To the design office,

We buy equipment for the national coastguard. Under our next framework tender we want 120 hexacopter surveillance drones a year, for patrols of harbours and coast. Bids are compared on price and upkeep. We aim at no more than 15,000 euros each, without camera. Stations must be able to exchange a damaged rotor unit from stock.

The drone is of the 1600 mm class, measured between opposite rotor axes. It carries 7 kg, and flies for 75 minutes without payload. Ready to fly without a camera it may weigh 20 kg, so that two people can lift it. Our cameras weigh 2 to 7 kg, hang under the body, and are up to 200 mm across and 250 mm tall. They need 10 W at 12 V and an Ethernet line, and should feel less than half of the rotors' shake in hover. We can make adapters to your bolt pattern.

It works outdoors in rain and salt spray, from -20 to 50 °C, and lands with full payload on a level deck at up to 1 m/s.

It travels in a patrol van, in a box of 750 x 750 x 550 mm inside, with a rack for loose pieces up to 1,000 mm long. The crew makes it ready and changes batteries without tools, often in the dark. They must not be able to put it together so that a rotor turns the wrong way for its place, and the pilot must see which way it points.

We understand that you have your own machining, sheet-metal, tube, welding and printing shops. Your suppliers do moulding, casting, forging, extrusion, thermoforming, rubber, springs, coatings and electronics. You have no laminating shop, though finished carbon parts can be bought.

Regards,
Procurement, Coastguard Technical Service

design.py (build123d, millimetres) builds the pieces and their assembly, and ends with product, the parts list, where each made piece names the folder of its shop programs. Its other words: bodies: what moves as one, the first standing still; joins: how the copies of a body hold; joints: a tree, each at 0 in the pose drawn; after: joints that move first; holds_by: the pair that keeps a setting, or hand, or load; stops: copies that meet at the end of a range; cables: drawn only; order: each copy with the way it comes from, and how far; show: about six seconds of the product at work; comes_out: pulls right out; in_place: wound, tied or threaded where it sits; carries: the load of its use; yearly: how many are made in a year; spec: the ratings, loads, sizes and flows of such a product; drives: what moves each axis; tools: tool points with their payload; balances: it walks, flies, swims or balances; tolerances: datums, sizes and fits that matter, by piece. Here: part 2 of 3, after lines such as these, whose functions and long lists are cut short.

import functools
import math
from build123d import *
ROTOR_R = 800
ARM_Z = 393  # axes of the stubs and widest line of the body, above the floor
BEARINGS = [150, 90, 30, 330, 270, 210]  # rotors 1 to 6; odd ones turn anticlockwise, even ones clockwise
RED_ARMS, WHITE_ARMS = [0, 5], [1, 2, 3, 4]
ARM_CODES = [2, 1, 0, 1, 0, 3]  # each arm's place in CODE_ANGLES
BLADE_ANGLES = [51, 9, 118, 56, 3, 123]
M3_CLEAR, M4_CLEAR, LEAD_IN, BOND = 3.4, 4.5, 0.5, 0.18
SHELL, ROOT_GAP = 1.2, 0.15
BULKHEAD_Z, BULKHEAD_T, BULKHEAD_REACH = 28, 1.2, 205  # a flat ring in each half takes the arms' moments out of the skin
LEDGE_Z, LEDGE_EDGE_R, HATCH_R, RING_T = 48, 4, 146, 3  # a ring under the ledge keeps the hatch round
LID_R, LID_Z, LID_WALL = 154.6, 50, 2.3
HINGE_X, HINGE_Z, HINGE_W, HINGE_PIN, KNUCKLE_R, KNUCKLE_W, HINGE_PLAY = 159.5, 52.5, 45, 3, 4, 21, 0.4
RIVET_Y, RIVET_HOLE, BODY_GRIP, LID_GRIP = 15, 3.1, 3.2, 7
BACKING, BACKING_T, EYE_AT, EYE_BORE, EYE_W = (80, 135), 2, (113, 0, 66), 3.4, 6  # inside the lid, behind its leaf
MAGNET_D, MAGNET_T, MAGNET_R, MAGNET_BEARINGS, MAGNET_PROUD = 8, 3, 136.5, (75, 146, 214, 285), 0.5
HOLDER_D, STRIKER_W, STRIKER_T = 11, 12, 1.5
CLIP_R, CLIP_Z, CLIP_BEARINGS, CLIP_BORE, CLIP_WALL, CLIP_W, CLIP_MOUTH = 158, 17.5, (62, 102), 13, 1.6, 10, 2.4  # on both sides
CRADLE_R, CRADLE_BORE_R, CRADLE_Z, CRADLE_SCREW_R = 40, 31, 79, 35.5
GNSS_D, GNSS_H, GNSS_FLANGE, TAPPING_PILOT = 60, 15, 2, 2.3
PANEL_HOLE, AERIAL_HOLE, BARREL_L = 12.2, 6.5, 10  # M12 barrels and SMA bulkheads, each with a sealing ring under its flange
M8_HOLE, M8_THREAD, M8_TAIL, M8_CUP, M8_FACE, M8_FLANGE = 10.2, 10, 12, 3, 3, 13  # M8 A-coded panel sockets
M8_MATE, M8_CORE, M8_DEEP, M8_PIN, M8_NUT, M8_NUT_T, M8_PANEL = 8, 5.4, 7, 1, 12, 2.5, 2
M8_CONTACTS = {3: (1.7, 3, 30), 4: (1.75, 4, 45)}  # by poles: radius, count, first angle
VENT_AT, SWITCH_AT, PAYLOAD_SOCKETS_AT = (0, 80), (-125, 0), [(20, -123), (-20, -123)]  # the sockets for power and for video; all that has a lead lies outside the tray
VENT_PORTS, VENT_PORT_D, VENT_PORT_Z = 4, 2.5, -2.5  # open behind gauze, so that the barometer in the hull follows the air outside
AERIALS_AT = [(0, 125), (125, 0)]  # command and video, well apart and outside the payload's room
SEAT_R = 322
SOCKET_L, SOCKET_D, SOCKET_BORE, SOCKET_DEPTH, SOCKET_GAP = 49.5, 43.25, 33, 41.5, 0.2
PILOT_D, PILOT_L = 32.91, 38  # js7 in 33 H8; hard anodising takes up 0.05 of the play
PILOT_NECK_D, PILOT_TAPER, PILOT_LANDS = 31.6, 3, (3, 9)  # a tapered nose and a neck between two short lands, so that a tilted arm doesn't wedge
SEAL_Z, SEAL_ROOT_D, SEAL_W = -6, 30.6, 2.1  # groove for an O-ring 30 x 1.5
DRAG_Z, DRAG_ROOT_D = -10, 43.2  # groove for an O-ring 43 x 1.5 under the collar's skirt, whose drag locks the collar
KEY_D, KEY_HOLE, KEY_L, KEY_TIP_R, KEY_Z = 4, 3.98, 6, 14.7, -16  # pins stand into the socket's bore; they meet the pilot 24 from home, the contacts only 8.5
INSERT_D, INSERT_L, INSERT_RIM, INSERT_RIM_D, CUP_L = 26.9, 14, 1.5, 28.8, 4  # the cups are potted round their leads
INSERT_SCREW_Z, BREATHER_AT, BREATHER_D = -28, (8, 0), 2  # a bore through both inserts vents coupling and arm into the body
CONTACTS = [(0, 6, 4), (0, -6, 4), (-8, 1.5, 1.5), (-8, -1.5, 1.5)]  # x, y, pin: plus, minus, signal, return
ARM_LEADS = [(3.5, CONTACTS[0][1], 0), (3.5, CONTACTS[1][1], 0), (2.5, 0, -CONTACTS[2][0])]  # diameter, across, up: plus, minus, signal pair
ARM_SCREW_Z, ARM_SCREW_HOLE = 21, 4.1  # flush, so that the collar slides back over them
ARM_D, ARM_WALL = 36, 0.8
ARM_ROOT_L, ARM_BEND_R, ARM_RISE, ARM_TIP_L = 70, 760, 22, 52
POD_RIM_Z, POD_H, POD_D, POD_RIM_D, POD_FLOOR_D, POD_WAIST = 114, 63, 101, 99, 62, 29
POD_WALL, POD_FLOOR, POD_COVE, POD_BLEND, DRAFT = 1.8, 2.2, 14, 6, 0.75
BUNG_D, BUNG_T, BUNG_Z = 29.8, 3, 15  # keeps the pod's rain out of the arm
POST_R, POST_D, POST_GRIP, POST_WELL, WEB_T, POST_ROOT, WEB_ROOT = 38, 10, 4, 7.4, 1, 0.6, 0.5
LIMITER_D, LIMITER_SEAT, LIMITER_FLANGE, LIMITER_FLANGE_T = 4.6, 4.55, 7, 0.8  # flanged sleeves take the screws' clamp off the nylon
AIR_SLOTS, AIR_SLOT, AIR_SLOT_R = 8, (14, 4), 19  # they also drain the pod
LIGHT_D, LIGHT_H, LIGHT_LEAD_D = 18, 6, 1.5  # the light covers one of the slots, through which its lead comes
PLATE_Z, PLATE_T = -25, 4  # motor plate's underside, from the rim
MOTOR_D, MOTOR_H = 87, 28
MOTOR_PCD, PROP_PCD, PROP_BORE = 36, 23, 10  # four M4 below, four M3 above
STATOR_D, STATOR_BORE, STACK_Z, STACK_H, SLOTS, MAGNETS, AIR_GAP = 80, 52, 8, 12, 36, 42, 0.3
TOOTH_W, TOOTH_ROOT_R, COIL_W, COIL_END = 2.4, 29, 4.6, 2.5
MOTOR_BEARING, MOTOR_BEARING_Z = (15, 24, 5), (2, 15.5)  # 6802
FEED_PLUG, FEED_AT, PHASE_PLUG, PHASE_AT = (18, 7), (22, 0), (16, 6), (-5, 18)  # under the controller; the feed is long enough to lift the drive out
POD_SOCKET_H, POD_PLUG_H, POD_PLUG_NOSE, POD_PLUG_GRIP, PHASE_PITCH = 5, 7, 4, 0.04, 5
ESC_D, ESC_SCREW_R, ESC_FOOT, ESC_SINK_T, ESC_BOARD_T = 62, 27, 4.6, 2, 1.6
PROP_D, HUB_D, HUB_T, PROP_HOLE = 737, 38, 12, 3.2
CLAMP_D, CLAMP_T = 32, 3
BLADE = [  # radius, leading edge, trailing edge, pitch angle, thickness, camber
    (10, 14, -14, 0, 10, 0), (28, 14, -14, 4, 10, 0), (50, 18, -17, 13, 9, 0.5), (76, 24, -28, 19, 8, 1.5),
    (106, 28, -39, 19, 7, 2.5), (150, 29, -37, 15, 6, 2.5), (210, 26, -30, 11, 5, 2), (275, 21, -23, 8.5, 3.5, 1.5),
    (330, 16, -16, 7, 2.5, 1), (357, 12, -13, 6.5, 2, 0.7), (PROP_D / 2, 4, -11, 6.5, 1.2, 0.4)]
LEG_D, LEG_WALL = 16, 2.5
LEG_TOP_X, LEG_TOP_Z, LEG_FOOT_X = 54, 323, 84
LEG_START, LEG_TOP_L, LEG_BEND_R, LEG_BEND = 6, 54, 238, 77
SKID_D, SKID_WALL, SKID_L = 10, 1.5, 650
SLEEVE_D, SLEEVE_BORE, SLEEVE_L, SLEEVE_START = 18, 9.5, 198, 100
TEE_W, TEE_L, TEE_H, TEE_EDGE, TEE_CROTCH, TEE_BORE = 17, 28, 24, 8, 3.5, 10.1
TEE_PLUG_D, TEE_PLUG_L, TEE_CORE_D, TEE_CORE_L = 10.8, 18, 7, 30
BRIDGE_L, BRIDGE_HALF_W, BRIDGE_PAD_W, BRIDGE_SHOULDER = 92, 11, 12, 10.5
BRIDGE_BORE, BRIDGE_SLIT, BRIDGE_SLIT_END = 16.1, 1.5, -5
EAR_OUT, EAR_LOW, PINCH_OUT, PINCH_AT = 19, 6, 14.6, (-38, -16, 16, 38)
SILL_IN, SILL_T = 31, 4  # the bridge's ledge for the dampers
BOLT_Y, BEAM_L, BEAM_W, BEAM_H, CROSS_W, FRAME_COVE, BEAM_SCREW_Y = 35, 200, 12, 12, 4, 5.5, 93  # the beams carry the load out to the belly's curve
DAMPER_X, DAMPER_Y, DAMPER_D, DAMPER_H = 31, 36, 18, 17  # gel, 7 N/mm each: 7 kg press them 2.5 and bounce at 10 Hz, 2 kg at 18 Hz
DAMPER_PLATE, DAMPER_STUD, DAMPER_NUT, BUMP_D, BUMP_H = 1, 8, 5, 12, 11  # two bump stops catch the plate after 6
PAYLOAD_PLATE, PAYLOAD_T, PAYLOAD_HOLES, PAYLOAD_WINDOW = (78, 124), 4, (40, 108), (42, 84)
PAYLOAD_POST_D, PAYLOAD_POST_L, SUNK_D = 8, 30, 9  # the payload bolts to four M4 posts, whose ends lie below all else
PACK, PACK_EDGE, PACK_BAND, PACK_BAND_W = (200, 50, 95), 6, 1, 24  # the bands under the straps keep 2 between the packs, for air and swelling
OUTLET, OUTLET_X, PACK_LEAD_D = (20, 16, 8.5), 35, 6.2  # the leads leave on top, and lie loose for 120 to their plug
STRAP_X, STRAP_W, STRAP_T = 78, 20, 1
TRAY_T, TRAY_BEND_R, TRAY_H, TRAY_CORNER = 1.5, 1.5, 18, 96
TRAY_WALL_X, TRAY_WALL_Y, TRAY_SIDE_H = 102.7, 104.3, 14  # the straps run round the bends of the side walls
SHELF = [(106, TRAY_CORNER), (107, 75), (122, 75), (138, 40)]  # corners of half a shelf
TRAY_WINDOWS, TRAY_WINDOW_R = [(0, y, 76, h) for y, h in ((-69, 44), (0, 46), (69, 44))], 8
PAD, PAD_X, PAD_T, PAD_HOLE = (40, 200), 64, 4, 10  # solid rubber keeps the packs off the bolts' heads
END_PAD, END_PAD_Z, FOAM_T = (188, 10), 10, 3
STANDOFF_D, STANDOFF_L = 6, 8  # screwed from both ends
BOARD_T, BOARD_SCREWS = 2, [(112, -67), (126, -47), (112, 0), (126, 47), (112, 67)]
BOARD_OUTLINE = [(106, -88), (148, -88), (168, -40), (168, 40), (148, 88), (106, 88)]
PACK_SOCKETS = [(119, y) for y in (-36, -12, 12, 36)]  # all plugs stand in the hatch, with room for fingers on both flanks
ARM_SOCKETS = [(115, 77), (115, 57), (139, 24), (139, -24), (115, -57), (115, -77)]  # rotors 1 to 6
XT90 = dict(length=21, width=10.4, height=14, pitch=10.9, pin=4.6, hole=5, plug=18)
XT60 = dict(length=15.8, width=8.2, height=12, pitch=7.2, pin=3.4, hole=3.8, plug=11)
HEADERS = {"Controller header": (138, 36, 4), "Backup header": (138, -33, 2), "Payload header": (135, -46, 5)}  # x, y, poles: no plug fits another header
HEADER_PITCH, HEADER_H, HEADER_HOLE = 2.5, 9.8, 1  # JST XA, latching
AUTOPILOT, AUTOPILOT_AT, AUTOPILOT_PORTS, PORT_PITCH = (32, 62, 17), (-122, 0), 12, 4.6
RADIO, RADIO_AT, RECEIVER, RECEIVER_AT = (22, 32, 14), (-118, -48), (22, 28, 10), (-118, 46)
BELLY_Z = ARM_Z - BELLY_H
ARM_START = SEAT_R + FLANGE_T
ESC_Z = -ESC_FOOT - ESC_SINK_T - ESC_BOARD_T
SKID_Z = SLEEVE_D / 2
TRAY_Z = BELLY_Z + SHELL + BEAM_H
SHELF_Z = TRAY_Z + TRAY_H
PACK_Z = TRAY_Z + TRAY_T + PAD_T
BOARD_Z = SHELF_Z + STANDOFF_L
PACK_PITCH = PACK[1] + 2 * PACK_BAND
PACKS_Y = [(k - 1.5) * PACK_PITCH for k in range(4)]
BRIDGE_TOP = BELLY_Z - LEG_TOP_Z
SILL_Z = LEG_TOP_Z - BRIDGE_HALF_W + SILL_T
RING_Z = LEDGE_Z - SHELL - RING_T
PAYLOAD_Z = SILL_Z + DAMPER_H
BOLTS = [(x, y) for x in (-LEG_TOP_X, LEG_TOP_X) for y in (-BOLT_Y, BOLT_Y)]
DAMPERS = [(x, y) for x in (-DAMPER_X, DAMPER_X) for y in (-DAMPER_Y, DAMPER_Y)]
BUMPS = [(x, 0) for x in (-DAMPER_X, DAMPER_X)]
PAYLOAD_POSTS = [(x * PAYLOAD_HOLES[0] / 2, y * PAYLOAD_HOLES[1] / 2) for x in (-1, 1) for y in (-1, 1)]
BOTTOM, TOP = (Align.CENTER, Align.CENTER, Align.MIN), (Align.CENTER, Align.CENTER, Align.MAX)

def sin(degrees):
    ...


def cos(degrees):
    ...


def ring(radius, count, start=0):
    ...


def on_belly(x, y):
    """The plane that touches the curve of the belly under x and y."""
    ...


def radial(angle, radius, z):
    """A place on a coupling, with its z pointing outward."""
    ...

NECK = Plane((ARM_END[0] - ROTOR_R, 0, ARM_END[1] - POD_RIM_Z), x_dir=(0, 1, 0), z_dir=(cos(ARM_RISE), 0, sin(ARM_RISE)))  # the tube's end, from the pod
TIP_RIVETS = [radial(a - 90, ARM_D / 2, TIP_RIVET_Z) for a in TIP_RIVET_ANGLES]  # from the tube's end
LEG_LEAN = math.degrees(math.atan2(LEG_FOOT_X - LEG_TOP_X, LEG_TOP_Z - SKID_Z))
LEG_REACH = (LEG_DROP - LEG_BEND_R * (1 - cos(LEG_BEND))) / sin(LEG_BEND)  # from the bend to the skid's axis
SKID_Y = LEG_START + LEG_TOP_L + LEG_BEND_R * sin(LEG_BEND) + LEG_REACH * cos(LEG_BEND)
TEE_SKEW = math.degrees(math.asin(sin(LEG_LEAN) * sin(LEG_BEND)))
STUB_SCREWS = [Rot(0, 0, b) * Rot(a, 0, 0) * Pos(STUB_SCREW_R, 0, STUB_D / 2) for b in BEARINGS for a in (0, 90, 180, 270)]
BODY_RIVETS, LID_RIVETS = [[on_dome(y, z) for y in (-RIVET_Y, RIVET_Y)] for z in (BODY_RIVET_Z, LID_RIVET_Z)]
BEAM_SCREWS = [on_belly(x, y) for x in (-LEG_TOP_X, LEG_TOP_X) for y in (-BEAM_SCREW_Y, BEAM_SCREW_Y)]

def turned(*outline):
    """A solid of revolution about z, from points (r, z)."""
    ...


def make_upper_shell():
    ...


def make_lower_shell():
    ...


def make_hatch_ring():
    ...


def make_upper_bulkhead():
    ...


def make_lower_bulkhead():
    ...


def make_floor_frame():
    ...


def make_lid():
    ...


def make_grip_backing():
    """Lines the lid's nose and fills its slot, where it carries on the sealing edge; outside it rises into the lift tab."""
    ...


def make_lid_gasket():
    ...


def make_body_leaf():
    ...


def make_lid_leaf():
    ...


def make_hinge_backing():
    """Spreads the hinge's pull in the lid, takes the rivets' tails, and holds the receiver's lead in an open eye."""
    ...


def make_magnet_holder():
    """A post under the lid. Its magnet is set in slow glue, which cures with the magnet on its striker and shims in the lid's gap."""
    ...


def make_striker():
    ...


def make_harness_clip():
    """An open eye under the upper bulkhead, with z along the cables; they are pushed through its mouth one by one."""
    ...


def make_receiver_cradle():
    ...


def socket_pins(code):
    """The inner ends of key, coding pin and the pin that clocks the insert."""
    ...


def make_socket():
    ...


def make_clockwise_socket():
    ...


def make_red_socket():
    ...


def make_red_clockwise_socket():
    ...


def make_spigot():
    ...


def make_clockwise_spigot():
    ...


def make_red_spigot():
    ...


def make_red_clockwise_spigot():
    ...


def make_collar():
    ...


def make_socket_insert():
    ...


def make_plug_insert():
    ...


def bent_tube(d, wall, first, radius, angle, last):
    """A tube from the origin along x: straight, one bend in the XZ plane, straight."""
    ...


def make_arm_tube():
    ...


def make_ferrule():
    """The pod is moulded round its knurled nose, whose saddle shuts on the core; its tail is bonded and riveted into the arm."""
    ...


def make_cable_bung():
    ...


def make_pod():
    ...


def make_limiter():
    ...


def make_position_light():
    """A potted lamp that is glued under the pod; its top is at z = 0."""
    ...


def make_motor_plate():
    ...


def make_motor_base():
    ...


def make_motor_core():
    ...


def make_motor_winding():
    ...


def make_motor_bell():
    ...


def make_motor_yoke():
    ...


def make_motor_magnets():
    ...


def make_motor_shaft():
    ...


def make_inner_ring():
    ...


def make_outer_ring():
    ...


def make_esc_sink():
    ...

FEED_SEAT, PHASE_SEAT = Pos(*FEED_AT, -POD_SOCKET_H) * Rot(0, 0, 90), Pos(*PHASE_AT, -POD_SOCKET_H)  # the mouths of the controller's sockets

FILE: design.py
def make_esc_board():
    sockets = [(seat * keyed(length, width), seat * keyed(length - 2, width - 2)) for seat, (length, width) in ((FEED_SEAT, FEED_PLUG), (PHASE_SEAT, PHASE_PLUG))]
    with BuildPart() as board:
        Cylinder(ESC_D / 2, ESC_BOARD_T, align=BOTTOM)
        with Locations((-14, 0)), GridLocations(8, 8, 2, 3):  # the six switches
            Box(6, 5, 1.2, align=TOP)
        Box(9, 9, 1.4, align=TOP)
        for shell, mouth in sockets:
            extrude(shell, POD_SOCKET_H)
            extrude(mouth, POD_PLUG_NOSE + 0.5, mode=Mode.SUBTRACT)
        with Locations(*ring(ESC_SCREW_R, 4, 45)):
            Hole(M3_CLEAR / 2)
    return board.part


def make_pod_plug(length, width):
    shell, nose = keyed(length, width), keyed(length - 2 + POD_PLUG_GRIP, width - 2 + POD_PLUG_GRIP)
    with BuildPart() as plug:
        extrude(shell, -POD_PLUG_H)
        extrude(nose, POD_PLUG_NOSE)
    return plug.part


def make_esc_capacitor():
    with BuildPart() as can:
        Cylinder(6.3, 16, align=TOP)
        fillet(can.edges().sort_by(Axis.Z)[0], 1)
    return can.part


# ================================================================ propeller
def blade_section(radius, lead, trail, pitch, thick, camber):
    """An aerofoil across the blade; without camber, the oval of its root."""
    def point(s, side):
        y = lead + (trail - lead) * s
        half = 1.3 * math.sqrt(s) * (1 - s) + 0.02 * s if camber else 0.95 * math.sqrt(s * (1 - 0.92 * s))
        return radius, y, HUB_T / 2 + y * sin(pitch) / cos(pitch) + 4 * camber * s * (1 - s) + side * max(thick * half, 0.25)
    steps = (1, 0.8, 0.55, 0.3, 0.12, 0.03)
    points = [point(s, 1) for s in steps] + [point(0, 0)] + [point(s, -1) for s in steps[::-1]]
    marks = [-s ** 0.75 for s in steps] + [0] + [s ** 0.75 for s in steps[::-1]]
    return Face(Wire([Edge.make_spline(points, parameters=marks), Edge.make_line(points[-1], points[0])]))


def make_propeller_ccw():
    with BuildPart() as blade:
        loft([blade_section(*row) for row in BLADE])
    with BuildPart() as propeller:
        Cylinder(HUB_D / 2, HUB_T, align=BOTTOM)
        with PolarLocations(0, 2):
            add(blade.part)
        Hole(PROP_BORE / 2)
        with Locations(*ring(PROP_PCD / 2, 4, 45)):
            Hole(PROP_HOLE / 2)
    return propeller.part


def make_propeller_cw():
    blades = make_propeller_ccw()
    with BuildPart() as propeller:
        add(blades)
        mirror(about=Plane.XZ, mode=Mode.REPLACE)
    return propeller.part


def make_clamp_plate():
    with BuildPart() as plate:
        Cylinder(CLAMP_D / 2, CLAMP_T, align=BOTTOM)
        Hole(PROP_BORE / 2)
        with Locations(*ring(PROP_PCD / 2, 4, 45)):
            Hole(M3_CLEAR / 2)
    return plate.part


# ================================================================ landing gear and payload mount
def make_leg():
    return bent_tube(LEG_D, LEG_WALL, LEG_TOP_L, LEG_BEND_R, -LEG_BEND, LEG_REACH - TEE_H)


def tee_outline(past=0):
    """The tee in plan: its stem along y, its barrel skewed as the leg leans."""
    with BuildSketch() as outline:
        Rectangle(TEE_L, TEE_W, rotation=TEE_SKEW)
        Rectangle(TEE_W, TEE_H + past, align=(Align.CENTER, Align.MIN))
        fillet(outline.vertices().filter_by(lambda v: abs(abs(v.X) - TEE_W / 2) < 0.01 and 0 < v.Y < TEE_W), TEE_CROTCH)
    return outline.sketch


def make_tee():
    outline = tee_outline()
    ends = [(0, TEE_H), *ring(TEE_L / 2, 2, TEE_SKEW)]
    with BuildPart() as tee:
        extrude(outline, TEE_W / 2, both=True)
        rims = tee.edges().filter_by(lambda e: abs(e.center().Z) > 1)
        fillet([e for e in rims if all(math.dist(tuple(e.center())[:2], end) > 1 for end in ends)], TEE_EDGE)
        with BuildSketch(Plane.ZX.offset(TEE_H)):
            Circle(TEE_PLUG_D / 2)
        extrude(amount=TEE_PLUG_L)
        chamfer(tee.faces().sort_by(Axis.Y)[-1].edges(), LEAD_IN)
        with Locations(Plane.ZX.offset(TEE_H + TEE_PLUG_L)):
            Cylinder(TEE_CORE_D / 2, TEE_CORE_L, align=TOP, mode=Mode.SUBTRACT)
        with Locations(Rot(0, 0, TEE_SKEW) * Rot(0, 90, 0)):
            Cylinder(TEE_BORE / 2, 2 * TEE_L, mode=Mode.SUBTRACT)
        Cylinder(3 / 2, TEE_W, align=BOTTOM, mode=Mode.SUBTRACT)
    return tee.part


def hose(d, bore, length):
    with BuildPart() as tube:
        with BuildSketch(Plane.YZ):
            Circle(d / 2)
            Circle(bore / 2, mode=Mode.SUBTRACT)
        extrude(amount=length / 2, both=True)
    return tube.part


def make_skid():
    return hose(SKID_D, SKID_D - 2 * SKID_WALL, SKID_L)


def make_skid_sleeve():
    return hose(SLEEVE_D, SLEEVE_BORE, SLEEVE_L)


def make_leg_bridge():
    """Clamps a left and a right leg end to end; x runs along the legs, the slit opens to +y."""
    half, pad, radius, depth = BRIDGE_HALF_W, BRIDGE_PAD_W / 2, BRIDGE_BORE / 2, BRIDGE_L / 2 - LEG_START
    bore = turned((0, 0), (radius + LEAD_IN, 0), (radius, -LEAD_IN), (radius, -depth), (0, -depth - radius * cos(59) / sin(59)))  # it ends in the drill's point
    with BuildPart() as bridge:
        with BuildSketch(Plane.YZ):
            Polygon((-half, SILL_T - half), (-SILL_IN, SILL_T - half), (-SILL_IN, -half), (half - 1, -half), (half - 1, -EAR_LOW), (EAR_OUT, -EAR_LOW), (EAR_OUT, BRIDGE_SHOULDER), (pad, BRIDGE_SHOULDER),
                    (pad, BRIDGE_TOP), (-pad, BRIDGE_TOP), (-pad, BRIDGE_SHOULDER), (-half, BRIDGE_SHOULDER), align=None)
        extrude(amount=BRIDGE_L / 2, both=True)
        chamfer(bridge.edges().filter_by(Axis.X).group_by(Axis.Z)[0].sort_by(Axis.Y)[-1], 3)
        for side in (-1, 1):
            with Locations(Location((side * BRIDGE_L / 2, 0, 0), (0, side * 90, 0))):
                add(bore, mode=Mode.SUBTRACT)
        with Locations((0, BRIDGE_SLIT_END, 0)):
            Box(BRIDGE_L, 2 * EAR_OUT, BRIDGE_SLIT, align=(Align.CENTER, Align.MIN, Align.CENTER), mode=Mode.SUBTRACT)
        with Locations((-BOLT_Y, 0), (BOLT_Y, 0), *[(x, PINCH_OUT) for x in PINCH_AT]):
            Cylinder(4 / 2, BRIDGE_TOP, align=BOTTOM, mode=Mode.SUBTRACT)
        with Locations(*[(x, PINCH_OUT) for x in PINCH_AT]):
            Cylinder(M4_CLEAR / 2, EAR_LOW, align=TOP, mode=Mode.SUBTRACT)
        with Locations(*[(x, DAMPER_X - LEG_TOP_X) for x in (-DAMPER_Y, 0, DAMPER_Y)]):
            Hole(M4_CLEAR / 2)
    return bridge.part


def make_payload_plate():
    with BuildPart() as plate:
        with BuildSketch():
            RectangleRounded(*PAYLOAD_PLATE, 7)
            RectangleRounded(*PAYLOAD_WINDOW, 8, mode=Mode.SUBTRACT)
        extrude(amount=PAYLOAD_T)
        with Locations(*[(x, y, PAYLOAD_T) for x, y in DAMPERS + PAYLOAD_POSTS]):
            CounterSinkHole(M4_CLEAR / 2, SUNK_D / 2, counter_sink_angle=90)
    return plate.part


def make_stud_plate(d):
    return turned((0, -DAMPER_STUD), (1.5, -DAMPER_STUD), (2, 0.5 - DAMPER_STUD), (2, 0), (d / 2 - 0.3, 0), (d / 2 - 0.3, DAMPER_PLATE), (0, DAMPER_PLATE))


def make_damper_cap():
    top, floor = DAMPER_H, DAMPER_H - DAMPER_NUT
    return turned((0, floor - 0.5), (3, floor - 0.5), (3, top - DAMPER_PLATE), (DAMPER_D / 2 - 0.3, top - DAMPER_PLATE), (DAMPER_D / 2 - 0.3, top), (2, top), (2, floor), (0, floor))


def make_damper_rubber():
    top, floor = DAMPER_H - DAMPER_PLATE, DAMPER_H - DAMPER_NUT - 0.5
    return turned((0, DAMPER_PLATE), (DAMPER_D / 2, DAMPER_PLATE), (DAMPER_D / 2, top), (3, top), (3, floor), (0, floor))


def make_bump_rubber():
    return turned((0, DAMPER_PLATE), (BUMP_D / 2, DAMPER_PLATE), (BUMP_D / 2, BUMP_H - 2), (BUMP_D / 2 - 2, BUMP_H), (0, BUMP_H))


# ================================================================ battery bay and avionics
def tray_plan(unfolded=0, side=TRAY_WALL_Y + TRAY_T):
    """The tray from above; in the flat its shelves and side walls lie further out."""
    quarter = [*[(x + unfolded, y) for x, y in SHELF[::-1]], (TRAY_CORNER, TRAY_CORNER), (TRAY_CORNER, side)]
    half = [(x, -y) for x, y in quarter[::-1]] + quarter
    with BuildSketch() as plan:
        Polygon(*half, *[(-x, -y) for x, y in half], align=None)
        for x, y, *size in TRAY_WINDOWS:
            with Locations((x, y)):
                RectangleRounded(*size, TRAY_WINDOW_R, mode=Mode.SUBTRACT)
        with Locations(*BOLTS):
            Circle(M4_CLEAR / 2, mode=Mode.SUBTRACT)
    return plan.sketch


def folded(plane, *corners):
    """The section of a strip of the tray's sheet, along its middle line."""
    with BuildSketch(plane) as strip:
        with BuildLine():
            FilletPolyline(*corners, radius=TRAY_BEND_R + TRAY_T / 2)
            offset(amount=TRAY_T / 2, kind=Kind.INTERSECTION)
        make_face()
    return strip.sketch


def make_battery_tray():
    """A walled floor for the packs, a shelf for the avionics at the nose, one for the board at the tail."""
    wall, side, floor, top, end, plan = TRAY_WALL_X + TRAY_T / 2, TRAY_WALL_Y + TRAY_T / 2, TRAY_T / 2, TRAY_H - TRAY_T / 2, SHELF[-1][0], tray_plan()
    hat = folded(Plane.XZ, (-end, top), (-wall, top), (-wall, floor), (wall, floor), (wall, top), (end, top))
    channel = folded(Plane.YZ, (-side, TRAY_H), (-side, floor), (side, floor), (side, TRAY_H))
    with BuildPart() as tray:
        extrude(channel, TRAY_CORNER, both=True)
        split(bisect_by=Plane.XY.offset(TRAY_SIDE_H), keep=Keep.BOTTOM)
        extrude(hat, TRAY_CORNER, both=True)
        extrude(plan, TRAY_H, mode=Mode.INTERSECT)
        with Locations(*BOARD_SCREWS):
            Hole(M3_CLEAR / 2)
    return tray.part


def make_battery_pad():
    with BuildPart() as pad:
        with BuildSketch():
            RectangleRounded(*PAD, 3)
            with Locations((LEG_TOP_X - PAD_X, 0)), GridLocations(0, 2 * BOLT_Y, 1, 2):
                Circle(PAD_HOLE / 2, mode=Mode.SUBTRACT)
        extrude(amount=PAD_T)
    return pad.part


def make_end_pad():
    with BuildPart() as pad:
        with BuildSketch():
            RectangleRounded(*END_PAD, 3)
        extrude(amount=FOAM_T)
    return pad.part


def make_battery_pack():
    with BuildPart() as pack:
        Box(*PACK, align=BOTTOM)
        fillet(pack.edges(), PACK_EDGE)
        with BuildSketch(*[Plane.YZ.offset(x) for x in (-STRAP_X, STRAP_X)]):
            RectangleRounded(PACK_PITCH, PACK[2], PACK_EDGE, align=(Align.CENTER, Align.MIN))
        extrude(amount=PACK_BAND_W / 2, both=True)
        with Locations((OUTLET_X, 0, PACK[2])):
            Box(*OUTLET, align=BOTTOM)
        fillet(pack.edges().group_by(Axis.Z)[-1], 1)
    return pack.part


def make_battery_strap():
    low, high, top = TRAY_WALL_Y + TRAY_T, 2 * PACK_PITCH, PACK_Z + PACK[2] - TRAY_Z
    half = [(low, 0), (low, TRAY_SIDE_H), (high, top - 2 * PACK_EDGE), (high, top)]
    with BuildSketch() as load:
        Polygon(*half, *[(-y, z) for y, z in half[::-1]], align=None)
        fillet(load.vertices().group_by(Axis.Y)[0], TRAY_BEND_R + TRAY_T)
        fillet(load.vertices().group_by(Axis.Y)[-1], PACK_EDGE)
    with BuildPart() as strap:
        with BuildSketch(Plane.YZ):
            add(load.sketch)
            offset(amount=STRAP_T, kind=Kind.INTERSECTION)
            add(load.sketch, mode=Mode.SUBTRACT)
        extrude(amount=STRAP_W / 2, both=True)
    return strap.part


def header_pins(x, y, poles):
    return [(x, y + HEADER_PITCH * (k - (poles - 1) / 2)) for k in range(poles)]


def make_distribution_board():
    with BuildPart() as board:
        with BuildSketch():
            Polygon(*BOARD_OUTLINE, align=None)
            with Locations(*BOARD_SCREWS):
                Circle(M3_CLEAR / 2, mode=Mode.SUBTRACT)
            with Locations(*PACK_SOCKETS), GridLocations(XT90["pitch"], 0, 2, 1):
                Circle(XT90["hole"] / 2, mode=Mode.SUBTRACT)
            with Locations(*ARM_SOCKETS), GridLocations(XT60["pitch"], 0, 2, 1):
                Circle(XT60["hole"] / 2, mode=Mode.SUBTRACT)
            with Locations(*[at for header in HEADERS.values() for at in header_pins(*header)]):
                Circle(HEADER_HOLE / 2, mode=Mode.SUBTRACT)
        extrude(amount=BOARD_T)
    return board.part


def keyed(length, width):
    """The section of an XT connector, with two cut corners at its minus end."""
    with BuildSketch() as section:
        Rectangle(length, width)
        chamfer(section.vertices().group_by(Axis.X)[-1], width / 4)
    return section.sketch


def xt_socket(length, width, height, pitch, pin, **_):
    shell, mouth = keyed(length, width), keyed(length - 2, width - 2)
    with BuildPart() as socket:
        extrude(shell, height)
        extrude(Pos(0, 0, height) * mouth, -8, mode=Mode.SUBTRACT)
        with Locations((0, 0, -BOARD_T - 1)), GridLocations(pitch, 0, 2, 1):
            Cylinder(pin / 2, BOARD_T + height, align=BOTTOM)
    return socket.part


def xt_plug(length, width, pitch, pin, plug, **_):
    shell, nose = keyed(length, width), keyed(length - 2.1, width - 2.1)
    with BuildPart() as body:
        extrude(shell, plug)
        extrude(nose, -7.5)
        with GridLocations(pitch, 0, 2, 1):
            Cylinder(pin / 2, 7.5, align=TOP, mode=Mode.SUBTRACT)
    return body.part


def make_header(poles):
    with BuildPart() as header:
        Box(5.8, HEADER_PITCH * poles + 2.4, HEADER_H, align=BOTTOM)
        with GridLocations(0, HEADER_PITCH, 1, poles):
            Cylinder(0.4, BOARD_T + 1.2, align=TOP)
    return header.part


def make_case(size, ports):
    """A boxed unit with a row of sockets in its forward face."""
    with BuildPart() as case:
        Box(*size, align=BOTTOM)
        fillet(case.edges().filter_by(Axis.Z), 3)
        chamfer(case.edges().group_by(Axis.Z)[-1], 1)
        with Locations((-size[0] / 2, 0, size[2] / 2)), GridLocations(0, PORT_PITCH, 1, ports):
            Box(2, PORT_PITCH - 1, 4.2)
    return case.part


def make_damping_pad():
    with BuildPart() as pad:
        with BuildSketch():
            RectangleRounded(AUTOPILOT[0] - 2, AUTOPILOT[1] - 2, 3)
        extrude(amount=FOAM_T)
    return pad.part


def make_satellite_receiver():
    with BuildPart() as receiver:
        Cylinder(GNSS_D / 2, GNSS_H, align=BOTTOM)
        fillet(receiver.edges().sort_by(Axis.Z)[-1], 4)
        with BuildSketch():
            with PolarLocations(CRADLE_SCREW_R - 4, 3, 60):
                SlotCenterToCenter(8, 9)
        extrude(amount=GNSS_FLANGE)
        with Locations((20, 0)):
            Box(8, 10, 5, align=TOP)
        with Locations(*ring(CRADLE_SCREW_R, 3, 60)):
            Hole(M3_CLEAR / 2)
    return receiver.part


def make_vent():
    floor = VENT_PORT_Z - VENT_PORT_D / 2 - 0.5
    with BuildPart() as vent:
        add(turned((0, -6), (7, -6), (8.5, -4.5), (8.5, 0), (6, 0), (6, BARREL_L), (3.5, BARREL_L), (3.5, floor), (0, floor)))
        with Locations(*[radial(360 * k / VENT_PORTS, 0, VENT_PORT_Z) for k in range(VENT_PORTS)]):
            Cylinder(VENT_PORT_D / 2, PANEL_HOLE, align=BOTTOM, mode=Mode.SUBTRACT)
    return vent.part


def make_m8_shell():
    with BuildPart() as shell:
        Cylinder(M8_THREAD / 2, M8_TAIL, align=TOP)
        Cylinder(M8_FLANGE / 2, M8_FACE, align=BOTTOM)
        chamfer(shell.faces().sort_by(Axis.Z)[-1].edges(), 0.4)
        Hole(M8_MATE / 2)
    return shell.part


def make_m8_insert(poles):
    with BuildPart() as insert:
        with Locations((0, 0, -M8_TAIL)):
            Cylinder(M8_MATE / 2 - 0.03, M8_TAIL + M8_FACE - M8_DEEP, align=BOTTOM)
            Cylinder(M8_CORE / 2, M8_TAIL + M8_FACE - 0.5, align=BOTTOM)
        with Locations((0, M8_CORE / 2, M8_FACE)):  # keyway
            Box(0.9, 0.7, 2 * M8_DEEP, mode=Mode.SUBTRACT)
        with Locations(*ring(*M8_CONTACTS[poles])):
            Hole(M8_PIN / 2 + 0.23)
    return insert.part


def make_m8_contacts(poles):
    back, front = -M8_TAIL - M8_CUP, M8_FACE - 0.8
    with BuildPart() as contacts:
        for x, y in ring(*M8_CONTACTS[poles]):
            with Locations((x, y, back)):
                Cylinder(M8_PIN / 2 + 0.2, front - back, align=BOTTOM)
                Cylinder(M8_PIN / 2 + 0.02, M8_CUP - 0.8, align=BOTTOM, mode=Mode.SUBTRACT)
            with Locations((x, y, front)):
                Cylinder(M8_PIN / 2 + 0.02, M8_DEEP, align=TOP, mode=Mode.SUBTRACT)
    return contacts.part


def make_m8_nut():
    with BuildPart() as nut:
        with BuildSketch(Plane.XY.offset(-M8_PANEL)):
            RegularPolygon(M8_NUT / 2, 6, major_radius=False)
            Circle(M8_THREAD / 2 + 0.04, mode=Mode.SUBTRACT)
        extrude(amount=-M8_NUT_T)
    return nut.part


def make_safety_switch():
    return turned((0, -3.5), (4.3, -3.5), (4.5, -2), (7, -2), (7.5, -1), (7.5, 0), (6, 0), (6, BARREL_L), (0, BARREL_L))


def make_aerial():
    return turned((0, -78), (2.5, -78), (3.5, -76), (4.8, -14), (4.8, -4), (5.2, -4), (5.2, 0), (3.175, 0), (3.175, BARREL_L), (0, BARREL_L))


# ================================================================ standard parts
def make_cap_screw(d, length):
    head, key = {3: (5.5, 2.5), 4: (7, 3)}[d]
    with BuildPart() as screw:
        add(turned((0, -length), (0.38 * d, -length), (d / 2, 0.12 * d - length), (d / 2, 0), (head / 2, 0), (head / 2, 0.9 * d), (head / 2 - 0.1 * d, d), (0, d)))
        with BuildSketch(Plane.XY.offset(d)):
            RegularPolygon(key / 2, 6, major_radius=False)
        extrude(amount=-0.55 * d, mode=Mode.SUBTRACT)
    return screw.part


def make_button_screw(d, length):
    head, high, key = 1.9 * d, 0.55 * d, {3: 2, 4: 2.5}[d]
    with BuildPart() as screw:
        with BuildSketch(Plane.XZ):
            with BuildLine():
                Polyline((0.42 * d, high), (0, high), (0, -length), (0.38 * d, -length), (d / 2, 0.12 * d - length), (d / 2, 0), (head / 2, 0), (head / 2, 0.15 * high))
                RadiusArc((head / 2, 0.15 * high), (0.42 * d, high), -d)
            make_face()
        revolve()
        with BuildSketch(Plane.XY.offset(high)):
            RegularPolygon(key / 2, 6, major_radius=False)
        extrude(amount=-0.35 * d, mode=Mode.SUBTRACT)
    return screw.part


def make_sunk_screw(d, length):
    head, key = 2.24 * d, {4: 2.5}[d]
    with BuildPart() as screw:
        add(turned((0, -length), (0.38 * d, -length), (d / 2, 0.12 * d - length), (d / 2, (d - head) / 2), (head / 2, 0), (0, 0)))
        with BuildSketch():
            RegularPolygon(key / 2, 6, major_radius=False)
        extrude(amount=-0.4 * d, mode=Mode.SUBTRACT)
    return screw.part


def make_set_screw(d, length):
    with BuildPart() as screw:
        add(turned((0, -length), (0.38 * d, -length), (d / 2, 0.12 * d - length), (d / 2, 0), (0, 0)))
        with BuildSketch():
            RegularPolygon(d / 4, 6, major_radius=False)
        extrude(amount=-0.4 * length, mode=Mode.SUBTRACT)
    return screw.part


def make_tapping_screw(length):
    with BuildPart() as screw:
        add(turned((0, -length), (0.3, -length), (1.45, 2.3 - length), (1.45, 0), (2.75, 0), (2.75, 1.4), (1.8, 2.4), (0, 2.4)))
        with Locations((0, 0, 2.4)):
            for size in ((2.8, 0.7), (0.7, 2.8)):
                Box(*size, 1.3, align=TOP, mode=Mode.SUBTRACT)
    return screw.part


def make_dowel(d, length):
    with BuildPart() as dowel:
        Cylinder(d / 2, length, align=BOTTOM)
        chamfer(dowel.edges().filter_by(GeomType.CIRCLE), 0.3)
    return dowel.part


def make_nut(d, flats, thick):
    with BuildPart() as nut:
        with BuildSketch():
            RegularPolygon(flats / 2, 6, major_radius=False)
            Circle(d / 2, mode=Mode.SUBTRACT)
        extrude(amount=thick)
    return nut.part


def make_spacer(d, thread, length):
    with BuildPart() as spacer:
        Cylinder(d / 2, length, align=BOTTOM)
        chamfer(spacer.edges().filter_by(GeomType.CIRCLE), 0.2)
        Hole(thread / 2)
    return spacer.part


def make_o_ring(bore, cord=1.5):
    with BuildPart() as seal:
        Torus((bore + cord) / 2, cord / 2)
    return seal.part


def make_blind_rivet(grip):
    back = -grip
    return turned((0, 0.4), (1, 0.4), (1, 1.3), (2, 1.05), (3.15, 0.45), (3.15, 0), (1.5, 0), (1.5, back), (2, back - 0.1), (2.15, back - 1.2), (1.6, back - 3), (1.3, back - 4), (0, back - 4))


# ================================================================ places
FLIP = Rot(180, 0, 0)
HULL = Pos(0, 0, ARM_Z)
ARMS = [HULL * Rot(0, 0, b) for b in BEARINGS]
COUPLINGS = [a * Pos(SEAT_R, 0, 0) * Rot(0, 90, 0) for a in ARMS]
PODS = [a * Pos(ROTOR_R, 0, POD_RIM_Z) for a in ARMS]
PLATES = [p * Pos(0, 0, PLATE_Z) for p in PODS]
MOTORS = [p * Pos(0, 0, PLATE_T) for p in PLATES]
ROTORS = [m * Rot(0, 0, a - b) for m, a, b in zip(MOTORS, BLADE_ANGLES, BEARINGS)]
CORNERS = [(sx, sy) for sy in (-1, 1) for sx in (-1, 1)]
LEGS = [Pos(sx * LEG_TOP_X, sy * LEG_START, LEG_TOP_Z) * Rot(0, -sx * LEG_LEAN, 0) * Rot(0, 0, sy * 90) for sx, sy in CORNERS]
STEMS = [Vector(-sx * sin(LEG_LEAN) * sin(LEG_BEND), -sy * cos(LEG_BEND), cos(LEG_LEAN) * sin(LEG_BEND)) for sx, sy in CORNERS]
TEES = [Plane((sx * LEG_FOOT_X, sy * SKID_Y, SKID_Z), x_dir=stem.cross(side := Vector(-sx, 0, 0).cross(stem)), z_dir=side).location for (sx, sy), stem in zip(CORNERS, STEMS)]
BRIDGES = [Pos(sx * LEG_TOP_X, 0, LEG_TOP_Z) * Rot(0, 0, -sx * 90) for sx in (-1, 1)]
DAMPER_SEATS = [Pos(x, y, SILL_Z) for x, y in DAMPERS]
BUMP_SEATS = [Pos(x, y, SILL_Z) for x, y in BUMPS]
LATCHES = [HULL * Rot(0, 0, b) for b in MAGNET_BEARINGS]
CLIPS = [HULL * Rot(0, 0, side * b) * Pos(CLIP_R, 0, CLIP_Z) * Rot(90, 0, 0) for side in (1, -1) for b in CLIP_BEARINGS]
PACK_SEATS, ARM_SEATS = [[Pos(x, y, BOARD_Z + BOARD_T) * Rot(0, 0, 180) for x, y in places] for places in (PACK_SOCKETS, ARM_SOCKETS)]
HEADER_SEATS = {name: Pos(x, y, BOARD_Z + BOARD_T) for name, (x, y, poles) in HEADERS.items()}
POWER_SEAT, VIDEO_SEAT = [HULL * on_belly(*at).location for at in PAYLOAD_SOCKETS_AT]
SWITCH_SEAT, *AERIAL_SEATS = [HULL * on_belly(*at).location * FLIP for at in (SWITCH_AT, *AERIALS_AT)]
VENT_SEAT = Pos(*VENT_AT, BELLY_Z)
PANEL_SAG, M8_SAG, AERIAL_SAG = 0.25, 0.18, 0.08  # the nuts stand on their corners in the belly's curve
GNSS_Z = ARM_Z + CRADLE_Z - GNSS_FLANGE

if __name__ == "__main__":
    socket, cw_socket, spigot, cw_spigot = make_socket(), make_clockwise_socket(), make_spigot(), make_clockwise_spigot()
    red_socket, red_cw_socket, red_spigot, red_cw_spigot = make_red_socket(), make_red_clockwise_socket(), make_red_spigot(), make_red_clockwise_spigot()
    limiter, light, feed_plug, phase_plug = make_limiter(), make_position_light(), make_pod_plug(*FEED_PLUG), make_pod_plug(*PHASE_PLUG)
    collar, tube, pod, plate = make_collar(), make_arm_tube(), make_pod(), make_motor_plate()
    ferrule, socket_insert, plug_insert, key, seal = make_ferrule(), make_socket_insert(), make_plug_insert(), make_dowel(KEY_D, KEY_L), make_o_ring(30)

    drag_ring, bung, holder, magnet, striker, clip = make_o_ring(43), make_cable_bung(), make_magnet_holder(), make_dowel(MAGNET_D, MAGNET_T), make_striker(), make_harness_clip()
    base, core, winding, bell, yoke, magnets, shaft = make_motor_base(), make_motor_core(), make_motor_winding(), make_motor_bell(), make_motor_yoke(), make_motor_magnets(), make_motor_shaft()
    inner, outer, sink, esc, capacitor = make_inner_ring(), make_outer_ring(), make_esc_sink(), make_esc_board(), make_esc_capacitor()
    ccw, cw, clamp = make_propeller_ccw(), make_propeller_cw(), make_clamp_plate()
    leg, tee, skid, sleeve, bridge, stud, rubber = make_leg(), make_tee(), make_skid(), make_skid_sleeve(), make_leg_bridge(), make_stud_plate(DAMPER_D), make_damper_rubber()
    cap, bump_stud, bump, post = make_damper_cap(), make_stud_plate(BUMP_D), make_bump_rubber(), make_spacer(PAYLOAD_POST_D, 4, PAYLOAD_POST_L)
    pad, end_pad, pack, strap, standoff = make_battery_pad(), make_end_pad(), make_battery_pack(), make_battery_strap(), make_spacer(STANDOFF_D, 3, STANDOFF_L)
    body_rivet, lid_rivet, m8_shell, m8_nut = make_blind_rivet(BODY_GRIP), make_blind_rivet(LID_GRIP), make_m8_shell(), make_m8_nut()
    pack_socket, pack_plug, arm_socket, arm_plug = xt_socket(**XT90), xt_plug(**XT90), xt_socket(**XT60), xt_plug(**XT60)
    aerial, aerial_nut, panel_nut, m4_nut = make_aerial(), make_nut(6.35, 8, 2), make_nut(12, 14, 2), make_nut(4, 7, 3.2)
    m3x6, m3x12, m3x20, m4x10, m4x14 = make_button_screw(3, 6), make_cap_screw(3, 12), make_button_screw(3, 20), make_cap_screw(4, 10), make_cap_screw(4, 14)
    m3x10, m4x5, m4x8, m4x22, grub, tapper = make_cap_screw(3, 10), make_set_screw(4, 5), make_button_screw(4, 8), make_button_screw(4, 22), make_set_screw(3, 4), make_tapping_screw(9.5)
    m3x5, sunk_m4x8, sunk_m4x12 = make_button_screw(3, 5), make_sunk_screw(4, 8), make_sunk_screw(4, 12)
    assembly = Compound(children=[
        HULL * make_lower_shell(),  # Lower shell-1
        HULL * make_upper_shell(),  # Upper shell-1
        HULL * Pos(0, 0, RING_Z) * make_hatch_ring(),  # Hatch ring-1
        HULL * Pos(0, 0, BULKHEAD_Z - BULKHEAD_T) * make_upper_bulkhead(),  # Upper bulkhead-1
        HULL * Pos(0, 0, -BULKHEAD_Z) * make_lower_bulkhead(),  # Lower bulkhead-1
        HULL * make_floor_frame(),  # Floor frame-1
        *[HULL * at.location * m4x8 for at in BEAM_SCREWS],  # Beam screw, thread lock
        *[at * clip for at in CLIPS],  # Harness clip
        HULL * make_lid(),  # Lid-1
        HULL * Pos(0, 0, LEDGE_Z) * make_lid_gasket(),  # Lid gasket-1
        HULL * make_body_leaf(),  # Body leaf-1
        HULL * make_lid_leaf(),  # Lid leaf-1
        HULL * Pos(HINGE_X, HINGE_W / 2, HINGE_Z) * Rot(90, 0, 0) * make_dowel(HINGE_PIN, HINGE_W),  # Hinge pin-1
        *[HULL * at.offset(BODY_GRIP - SHELL + 0.12).location * body_rivet for at in BODY_RIVETS],  # Body rivet
        *[HULL * at.offset(LID_GRIP - LID_WALL - BACKING_T + 0.12).location * lid_rivet for at in LID_RIVETS],  # Lid rivet
        HULL * make_hinge_backing(),  # Hinge backing-1
        HULL * make_grip_backing(),  # Grip backing-1
        *[at * holder for at in LATCHES],  # Magnet holder
        *[at * Pos(MAGNET_R, 0, RING_Z) * magnet for at in LATCHES],  # Lid magnet
        *[at * Pos(MAGNET_R, 0, RING_Z - STRIKER_T) * striker for at in LATCHES],  # Striker
        HULL * make_receiver_cradle(),  # Receiver cradle-1
        Pos(0, 0, GNSS_Z) * make_satellite_receiver(),  # Satellite receiver-1
        *[Pos(x, y, GNSS_Z) * FLIP * tapper for x, y in ring(CRADLE_SCREW_R, 3, 60)],  # Receiver screw
        *[c * socket for c in COUPLINGS[2::2]],  # Socket
        *[c * cw_socket for c in COUPLINGS[1:4:2]],  # Clockwise socket
        COUPLINGS[0] * red_socket,  # Red socket-1
        COUPLINGS[5] * red_cw_socket,  # Red clockwise socket-1
        *[HULL * at * m3x6 for at in STUB_SCREWS],  # Stub screw, thread lock
        *[c * at * key for k, c in enumerate(COUPLINGS) for at in socket_pins(ARM_CODES[k])],  # Key pin
        *[c * Pos(0, 0, -SOCKET_DEPTH) * socket_insert for c in COUPLINGS],  # Socket insert
        *[c * Pos(0, 0, -PILOT_L) * plug_insert for c in COUPLINGS],  # Plug insert
        *[c * radial(0, PILOT_NECK_D / 2 - 0.1, INSERT_SCREW_Z) * grub for c in COUPLINGS],  # Insert screw, thread lock
        *[c * spigot for c in COUPLINGS[2::2]],  # Spigot
        *[c * cw_spigot for c in COUPLINGS[1:4:2]],  # Clockwise spigot
        COUPLINGS[0] * red_spigot,  # Red spigot-1
        COUPLINGS[5] * red_cw_spigot,  # Red clockwise spigot-1
        *[c * Pos(0, 0, SEAL_Z) * seal for c in COUPLINGS],  # Spigot seal
        *[c * Pos(0, 0, DRAG_Z) * drag_ring for c in COUPLINGS],  # Collar seal
        *[c * collar for c in COUPLINGS],  # Collar
        *[ARMS[k] * Pos(ARM_START, 0, 0) * tube for k in RED_ARMS],  # Red arm tube
        *[ARMS[k] * Pos(ARM_START, 0, 0) * tube for k in WHITE_ARMS],  # White arm tube
        *[a * Rot(side, 0, 0) * Pos(SEAT_R + ARM_SCREW_Z, 0, ARM_D / 2 - 0.1) * m4x5 for a in ARMS for side in (90, -90)],  # Arm screw, thread lock
        *[p * NECK.location * ferrule for p in PODS],  # Ferrule
        *[p * NECK.location * at * body_rivet for p in PODS for at in TIP_RIVETS],  # Tip rivet
        *[p * NECK.location * Pos(0, 0, BUNG_Z) * bung for p in PODS],  # Cable bung
        *[PODS[k] * pod for k in RED_ARMS],  # Red pod
        *[PODS[k] * pod for k in WHITE_ARMS],  # White pod
        *[PODS[k] * Pos(0, -AIR_SLOT_R, -POD_H) * light for k in RED_ARMS],  # Red light
        *[PODS[k] * Pos(0, -AIR_SLOT_R, -POD_H) * light for k in WHITE_ARMS],  # White light
        *[p * plate for p in PLATES],  # Motor plate
        *[p * Pos(x, y, -POST_GRIP) * limiter for p in PLATES for x, y in ring(POST_R, 4, 45)],  # Compression limiter
        *[p * Pos(x, y, -POST_GRIP - LIMITER_FLANGE_T) * FLIP * m3x10 for p in PLATES for x, y in ring(POST_R, 4, 45)],  # Pod screw, thread lock
        *[m * base for m in MOTORS],  # Motor base
        *[m * core for m in MOTORS],  # Motor stator
        *[m * winding for m in MOTORS],  # Motor winding
        *[m * Pos(0, 0, z) * outer for m in MOTORS for z in MOTOR_BEARING_Z],  # Motor bearing outer ring
        *[r * Pos(0, 0, z) * inner for r in ROTORS for z in MOTOR_BEARING_Z],  # Motor bearing inner ring
        *[r * shaft for r in ROTORS],  # Motor shaft
        *[r * magnets for r in ROTORS],  # Motor magnets
        *[r * yoke for r in ROTORS],  # Motor yoke
        *[r * bell for r in ROTORS],  # Motor bell
        *[p * Pos(x, y, 0) * FLIP * m4x10 for p in PLATES for x, y in ring(MOTOR_PCD / 2, 4, 45)],  # Motor screw, thread lock
        *[p * sink for p in PLATES],  # Speed controller heat sink
        *[p * Pos(0, 0, ESC_Z) * esc for p in PLATES],  # Speed controller board
        *[p * Pos(11, y, ESC_Z) * capacitor for p in PLATES for y in (-7, 7)],  # Speed controller capacitor
        *[p * Pos(0, 0, ESC_Z) * FEED_SEAT * feed_plug for p in PLATES],  # Controller plug
        *[p * Pos(0, 0, ESC_Z) * PHASE_SEAT * phase_plug for p in PLATES],  # Motor plug
        *[p * Pos(x, y, ESC_Z) * FLIP * m3x12 for p in PLATES for x, y in ring(ESC_SCREW_R, 4, 45)],  # Controller screw, thread lock
        *[r * Pos(0, 0, MOTOR_H) * ccw for r in ROTORS[::2]],  # Propeller CCW
        *[r * Pos(0, 0, MOTOR_H) * cw for r in ROTORS[1::2]],  # Propeller CW
        *[r * Pos(0, 0, MOTOR_H + HUB_T) * clamp for r in ROTORS],  # Clamp plate
        *[r * Pos(x, y, MOTOR_H + HUB_T + CLAMP_T) * m3x20 for r in ROTORS for x, y in ring(PROP_PCD / 2, 4, 45)],  # Hub screw, thread lock
        *[b * bridge for b in BRIDGES],  # Leg bridge
        *[b * Pos(x, PINCH_OUT, -EAR_LOW) * FLIP * m4x14 for b in BRIDGES for x in PINCH_AT],  # Pinch screw, thread lock
        *[at * leg for at in LEGS],  # Leg
        *[at * tee for at in TEES],  # Tee
        *[at * Pos(0, 0, SKID_D / 2 + 4) * grub for at in TEES],  # Tee screw, thread lock
        *[Pos(0, sy * SKID_Y, SKID_Z) * skid for sy in (-1, 1)],  # Skid
        *[Pos(-SLEEVE_START - SLEEVE_L / 2, sy * SKID_Y, SKID_Z) * sleeve for sy in (-1, 1)],  # Red skid sleeve
        *[Pos(SLEEVE_START + SLEEVE_L / 2, sy * SKID_Y, SKID_Z) * sleeve for sy in (-1, 1)],  # Black skid sleeve
        *[Pos(x, y, TRAY_Z + TRAY_T) * m4x22 for x, y in BOLTS],  # Bridge bolt, thread lock
        *[at * stud for at in DAMPER_SEATS],  # Damper lower plate
        *[at * rubber for at in DAMPER_SEATS],  # Damper rubber
        *[at * cap for at in DAMPER_SEATS],  # Damper upper plate
        *[at * bump_stud for at in BUMP_SEATS],  # Bump stop plate
        *[at * bump for at in BUMP_SEATS],  # Bump stop rubber
        Pos(0, 0, PAYLOAD_Z) * make_payload_plate(),  # Payload plate-1
        *[Pos(x, y, PAYLOAD_Z - PAYLOAD_POST_L) * post for x, y in PAYLOAD_POSTS],  # Payload post
        *[Pos(x, y, PAYLOAD_Z + PAYLOAD_T) * sunk_m4x12 for x, y in PAYLOAD_POSTS],  # Post screw, thread lock
        *[Pos(x, y, PAYLOAD_Z + PAYLOAD_T) * sunk_m4x8 for x, y in DAMPERS],  # Damper screw, thread lock
        *[at * Pos(0, 0, -SILL_T) * FLIP * m4_nut for at in DAMPER_SEATS + BUMP_SEATS],  # Damper nut, thread lock
        VENT_SEAT * make_vent(),  # Pressure vent-1
        POWER_SEAT * m8_shell,  # Power socket shell-1
        POWER_SEAT * make_m8_insert(3),  # Power socket insert-1
        POWER_SEAT * make_m8_contacts(3),  # Power socket contacts-1
        POWER_SEAT * Pos(0, 0, M8_PANEL - SHELL - M8_SAG) * m8_nut,  # Power socket nut-1
        VIDEO_SEAT * m8_shell,  # Video socket shell-1
        VIDEO_SEAT * make_m8_insert(4),  # Video socket insert-1
        VIDEO_SEAT * make_m8_contacts(4),  # Video socket contacts-1
        VIDEO_SEAT * Pos(0, 0, M8_PANEL - SHELL - M8_SAG) * m8_nut,  # Video socket nut-1
        SWITCH_SEAT * make_safety_switch(),  # Safety switch-1
        *[at * Pos(0, 0, SHELL + sag) * panel_nut for at, sag in ((VENT_SEAT, 0), (SWITCH_SEAT, PANEL_SAG))],  # Panel nut
        *[at * aerial for at in AERIAL_SEATS],  # Antenna
        *[at * Pos(0, 0, SHELL + AERIAL_SAG) * aerial_nut for at in AERIAL_SEATS],  # Antenna nut
        Pos(0, 0, TRAY_Z) * make_battery_tray(),  # Battery tray-1
        *[Rot(0, 0, turn) * Pos(PAD_X, 0, TRAY_Z + TRAY_T) * pad for turn in (0, 180)],  # Battery pad
        *[Rot(0, 0, turn) * Pos(0, TRAY_WALL_X, TRAY_Z + END_PAD_Z) * Rot(90, 0, 0) * end_pad for turn in (90, 270)],  # End pad
        *[Pos(0, y, PACK_Z) * pack for y in PACKS_Y],  # Battery pack
        *[Pos(x, 0, TRAY_Z) * strap for x in (-STRAP_X, STRAP_X)],  # Battery strap
        *[Pos(x, y, SHELF_Z) * standoff for x, y in BOARD_SCREWS],  # Standoff
        *[Pos(x, y, SHELF_Z - TRAY_T) * FLIP * m3x5 for x, y in BOARD_SCREWS],  # Shelf screw, thread lock
        Pos(0, 0, BOARD_Z) * make_distribution_board(),  # Distribution board-1
        *[Pos(x, y, BOARD_Z + BOARD_T) * m3x6 for x, y in BOARD_SCREWS],  # Board screw, thread lock
        *[at * pack_socket for at in PACK_SEATS],  # Pack socket
        *[at * Pos(0, 0, XT90["height"]) * pack_plug for at in PACK_SEATS],  # Pack plug
        *[at * arm_socket for at in ARM_SEATS],  # Feeder socket
        *[at * Pos(0, 0, XT60["height"]) * arm_plug for at in ARM_SEATS],  # Feeder plug
        HEADER_SEATS["Controller header"] * make_header(HEADERS["Controller header"][2]),  # Controller header-1
        HEADER_SEATS["Backup header"] * make_header(HEADERS["Backup header"][2]),  # Backup header-1
        HEADER_SEATS["Payload header"] * make_header(HEADERS["Payload header"][2]),  # Payload header-1
        Pos(*AUTOPILOT_AT, SHELF_Z) * make_damping_pad(),  # Damping pad-1
        Pos(*AUTOPILOT_AT, SHELF_Z + FOAM_T) * make_case(AUTOPILOT, AUTOPILOT_PORTS),  # Flight controller-1
        Pos(*RADIO_AT, SHELF_Z) * make_case(RADIO, 4),  # Data radio-1
        Pos(*RECEIVER_AT, SHELF_Z) * make_case(RECEIVER, 2),  # Command receiver-1
    ])


# ================================================================ cables
PLUS, MINUS, SIGNAL, PHASE = "red rubber", "black rubber", "white plastic", "blue rubber"
LOOM_STEP = 20
LOOM = range(CLIP_BEARINGS[0] - LOOM_STEP // 2, CLIP_BEARINGS[1] + LOOM_STEP, LOOM_STEP)  # bearings of its corners, with a straight through each clip


def lead(d, finish, body, *corners):
    """A cable through these corners, each rounded to a little over three diameters."""
    points = [Vector(c) for c in corners]
    ways = [(b - a).normalized() for a, b in zip(points, points[1:])]
    through = [(points[0], ways[0])]
    for corner, before, after in zip(points[1:], ways, ways[1:]):
        reach = max(3.2 * d * math.tan(math.radians(before.get_angle(after)) / 2), d)
        through += [(corner - before * reach, before), (corner + after * reach, after)]
    through.append((points[-1], ways[-1]))
    return {"d": d, "finish": finish, "through": [[body, [round(v, 2) for v in at], [round(v, 3) for v in way]] for at, way in through]}


def at_place(place, x, y, z):
    return (place * Pos(x, y, z)).position


def round_packs(side, radius, *stations):
    """Corners on a ring round the packs, at (bearing, height)."""
    return [(radius * cos(bearing), side * radius * sin(bearing), z) for bearing, z in stations]


def in_clips(side, seat, *bearings):
    """Corners of the loom that runs through the clips: six seats round a middle one, the first outward."""
    out, up = [*ring(3.8, 6), (0, 0)][seat]
    return round_packs(side, (CLIP_R + out) / cos(LOOM_STEP / 2), *[(b, ARM_Z + CLIP_Z + up) for b in bearings])


def port(size, at, z, count, k):
    return Vector(at[0] - size[0] / 2 - 1, at[1] + PORT_PITCH * (k - (count - 1) / 2), z + size[2] / 2)


def autopilot_port(k):
    return port(AUTOPILOT, AUTOPILOT_AT, SHELF_Z + FOAM_T, AUTOPILOT_PORTS, k)


def arm_cables(k):
    side, rank = (1, k) if k < 3 else (-1, 5 - k)  # rank 0 is a nose arm, 2 a tail arm
    arm, cups, plug_top = ARMS[k], SEAT_R - SOCKET_DEPTH - INSERT_L + INSERT_RIM - CUP_L, BOARD_Z + BOARD_T + XT60["height"] + XT60["plug"]
    bend = [(ARM_START + ARM_ROOT_L + ARM_BEND_R * sin(a), ARM_BEND_R * (1 - cos(a))) for a in (0, ARM_RISE / 3, 2 * ARM_RISE / 3, ARM_RISE)]
    inlet, floor = POD_RIM_Z + PLATE_Z + ESC_Z - POD_SOCKET_H - POD_PLUG_H, POD_RIM_Z - POD_H + POD_FLOOR + 2.4
    cables = []
    for pole, finish in ((1, PLUS), (-1, MINUS)):
        x, y = ARM_SOCKETS[k][0] + pole * XT60["pitch"] / 2, ARM_SOCKETS[k][1]
        across = pole * CONTACTS[0][1]
        ring_way = [[*in_clips(side, (3, 6)[pole > 0], *LOOM), *round_packs(side, 154 + 2 * pole, (133, 409)), at_place(arm, 172, -side * (10 + 2 * pole), 4 + 3 * pole)],
                    [*round_packs(side, 161 + 2 * pole, (36, 411 - pole)), *in_clips(side, (4, 5)[pole > 0], *LOOM[:2]), at_place(arm, 180, -side * (8 + 2 * pole), 5 - 3 * pole)],
                    [at_place(arm, 182, -side * (12 + 2 * pole), 10 + 3 * pole)]][rank]
        cables.append(lead(3.5, finish, "frame", (x, y, plug_top), (x, y, plug_top + 15.5), *ring_way, at_place(arm, 240, across, 0), at_place(arm, cups, across, 0)))
    up = -CONTACTS[2][0]
    start = autopilot_port(10 - rank if side > 0 else 1 + rank)
    ring_way = round_packs(side, 162 + 3 * rank, *[(b, 386 - 3 * rank) for b in range(163, 44 + 60 * (2 - rank), -20)]) if rank else []
    cables.append(lead(2.5, SIGNAL, "frame", start, start - (14 + 4 * rank, 0, 0), *ring_way, at_place(arm, 176, side * 14, -4), at_place(arm, 240, 0, up), at_place(arm, cups, 0, up)))
    for (d, across, rise), finish in zip(ARM_LEADS, (PLUS, MINUS, SIGNAL)):
        tube = [at_place(arm, r, across, z + rise) for r, z in [(SEAT_R - PILOT_L - INSERT_RIM + INSERT_L + CUP_L, 0), *bend[:-1]]]
        neck = [at_place(PODS[k] * NECK.location, across, rise, z) for z in (-ARM_TIP_L, BUNG_Z + 13)]
        loop = [at_place(arm, ROTOR_R + x, across, z) for x, z in ((5 - POD_FLOOR_D / 2, floor), (FEED_AT[0], floor), (FEED_AT[0], inlet))]
        cables.append(lead(d, finish, f"arm {k + 1}", *tube, *neck, *loop))
    beside, level = -2.8, inlet - 7  # the light's lead leaves the controller plug between two others, with slack to lift the drive out
    lamp = [(FEED_AT[0], beside, inlet), (FEED_AT[0], beside, level), (33, beside, level), (33, -AIR_SLOT_R, level), (0, -AIR_SLOT_R, level), (0, -AIR_SLOT_R, POD_RIM_Z - POD_H)]
    cables.append(lead(LIGHT_LEAD_D, MINUS, f"arm {k + 1}", *[at_place(arm, ROTOR_R + x, y, z) for x, y, z in lamp]))
    for x in (PHASE_AT[0] + n * PHASE_PITCH for n in (-1, 0, 1)):
        rim, low = ESC_D / 2 + 4, inlet - 8.5
        links = at_place(MOTORS[k], x, math.sqrt((TOOTH_ROOT_R + 2.5) ** 2 - x ** 2), STACK_Z - COIL_END - 0.8)
        loop = [at_place(arm, ROTOR_R + x, y, z) for y, z in ((rim, low), (PHASE_AT[1], low), (PHASE_AT[1], inlet))]
        cables.append(lead(2.5, PHASE, f"arm {k + 1}", links, at_place(PLATES[k], x, rim, -ESC_FOOT), *loop))
    return cables


def pack_cables():
    """Each pair lies loose along the top of its pack, and comes down on its plug."""
    outlet, z, plug_top = OUTLET_X + OUTLET[0] / 2, PACK_Z + PACK[2] + OUTLET[2] / 2, BOARD_Z + BOARD_T + XT90["height"] + XT90["plug"]
    cables = []
    for y_pack, (x, y) in zip(PACKS_Y, PACK_SOCKETS):
        for pole, finish, rise in ((1, PLUS, 2), (-1, MINUS, 0)):
            pin, lane = x + pole * XT90["pitch"] / 2, y_pack + pole * math.copysign(OUTLET[1] / 4, y)
            cables.append(lead(PACK_LEAD_D, finish, "frame", (outlet, lane, z), (outlet + 10, lane, z), (pin, y, z + rise), (pin, y, plug_top)))
    return cables
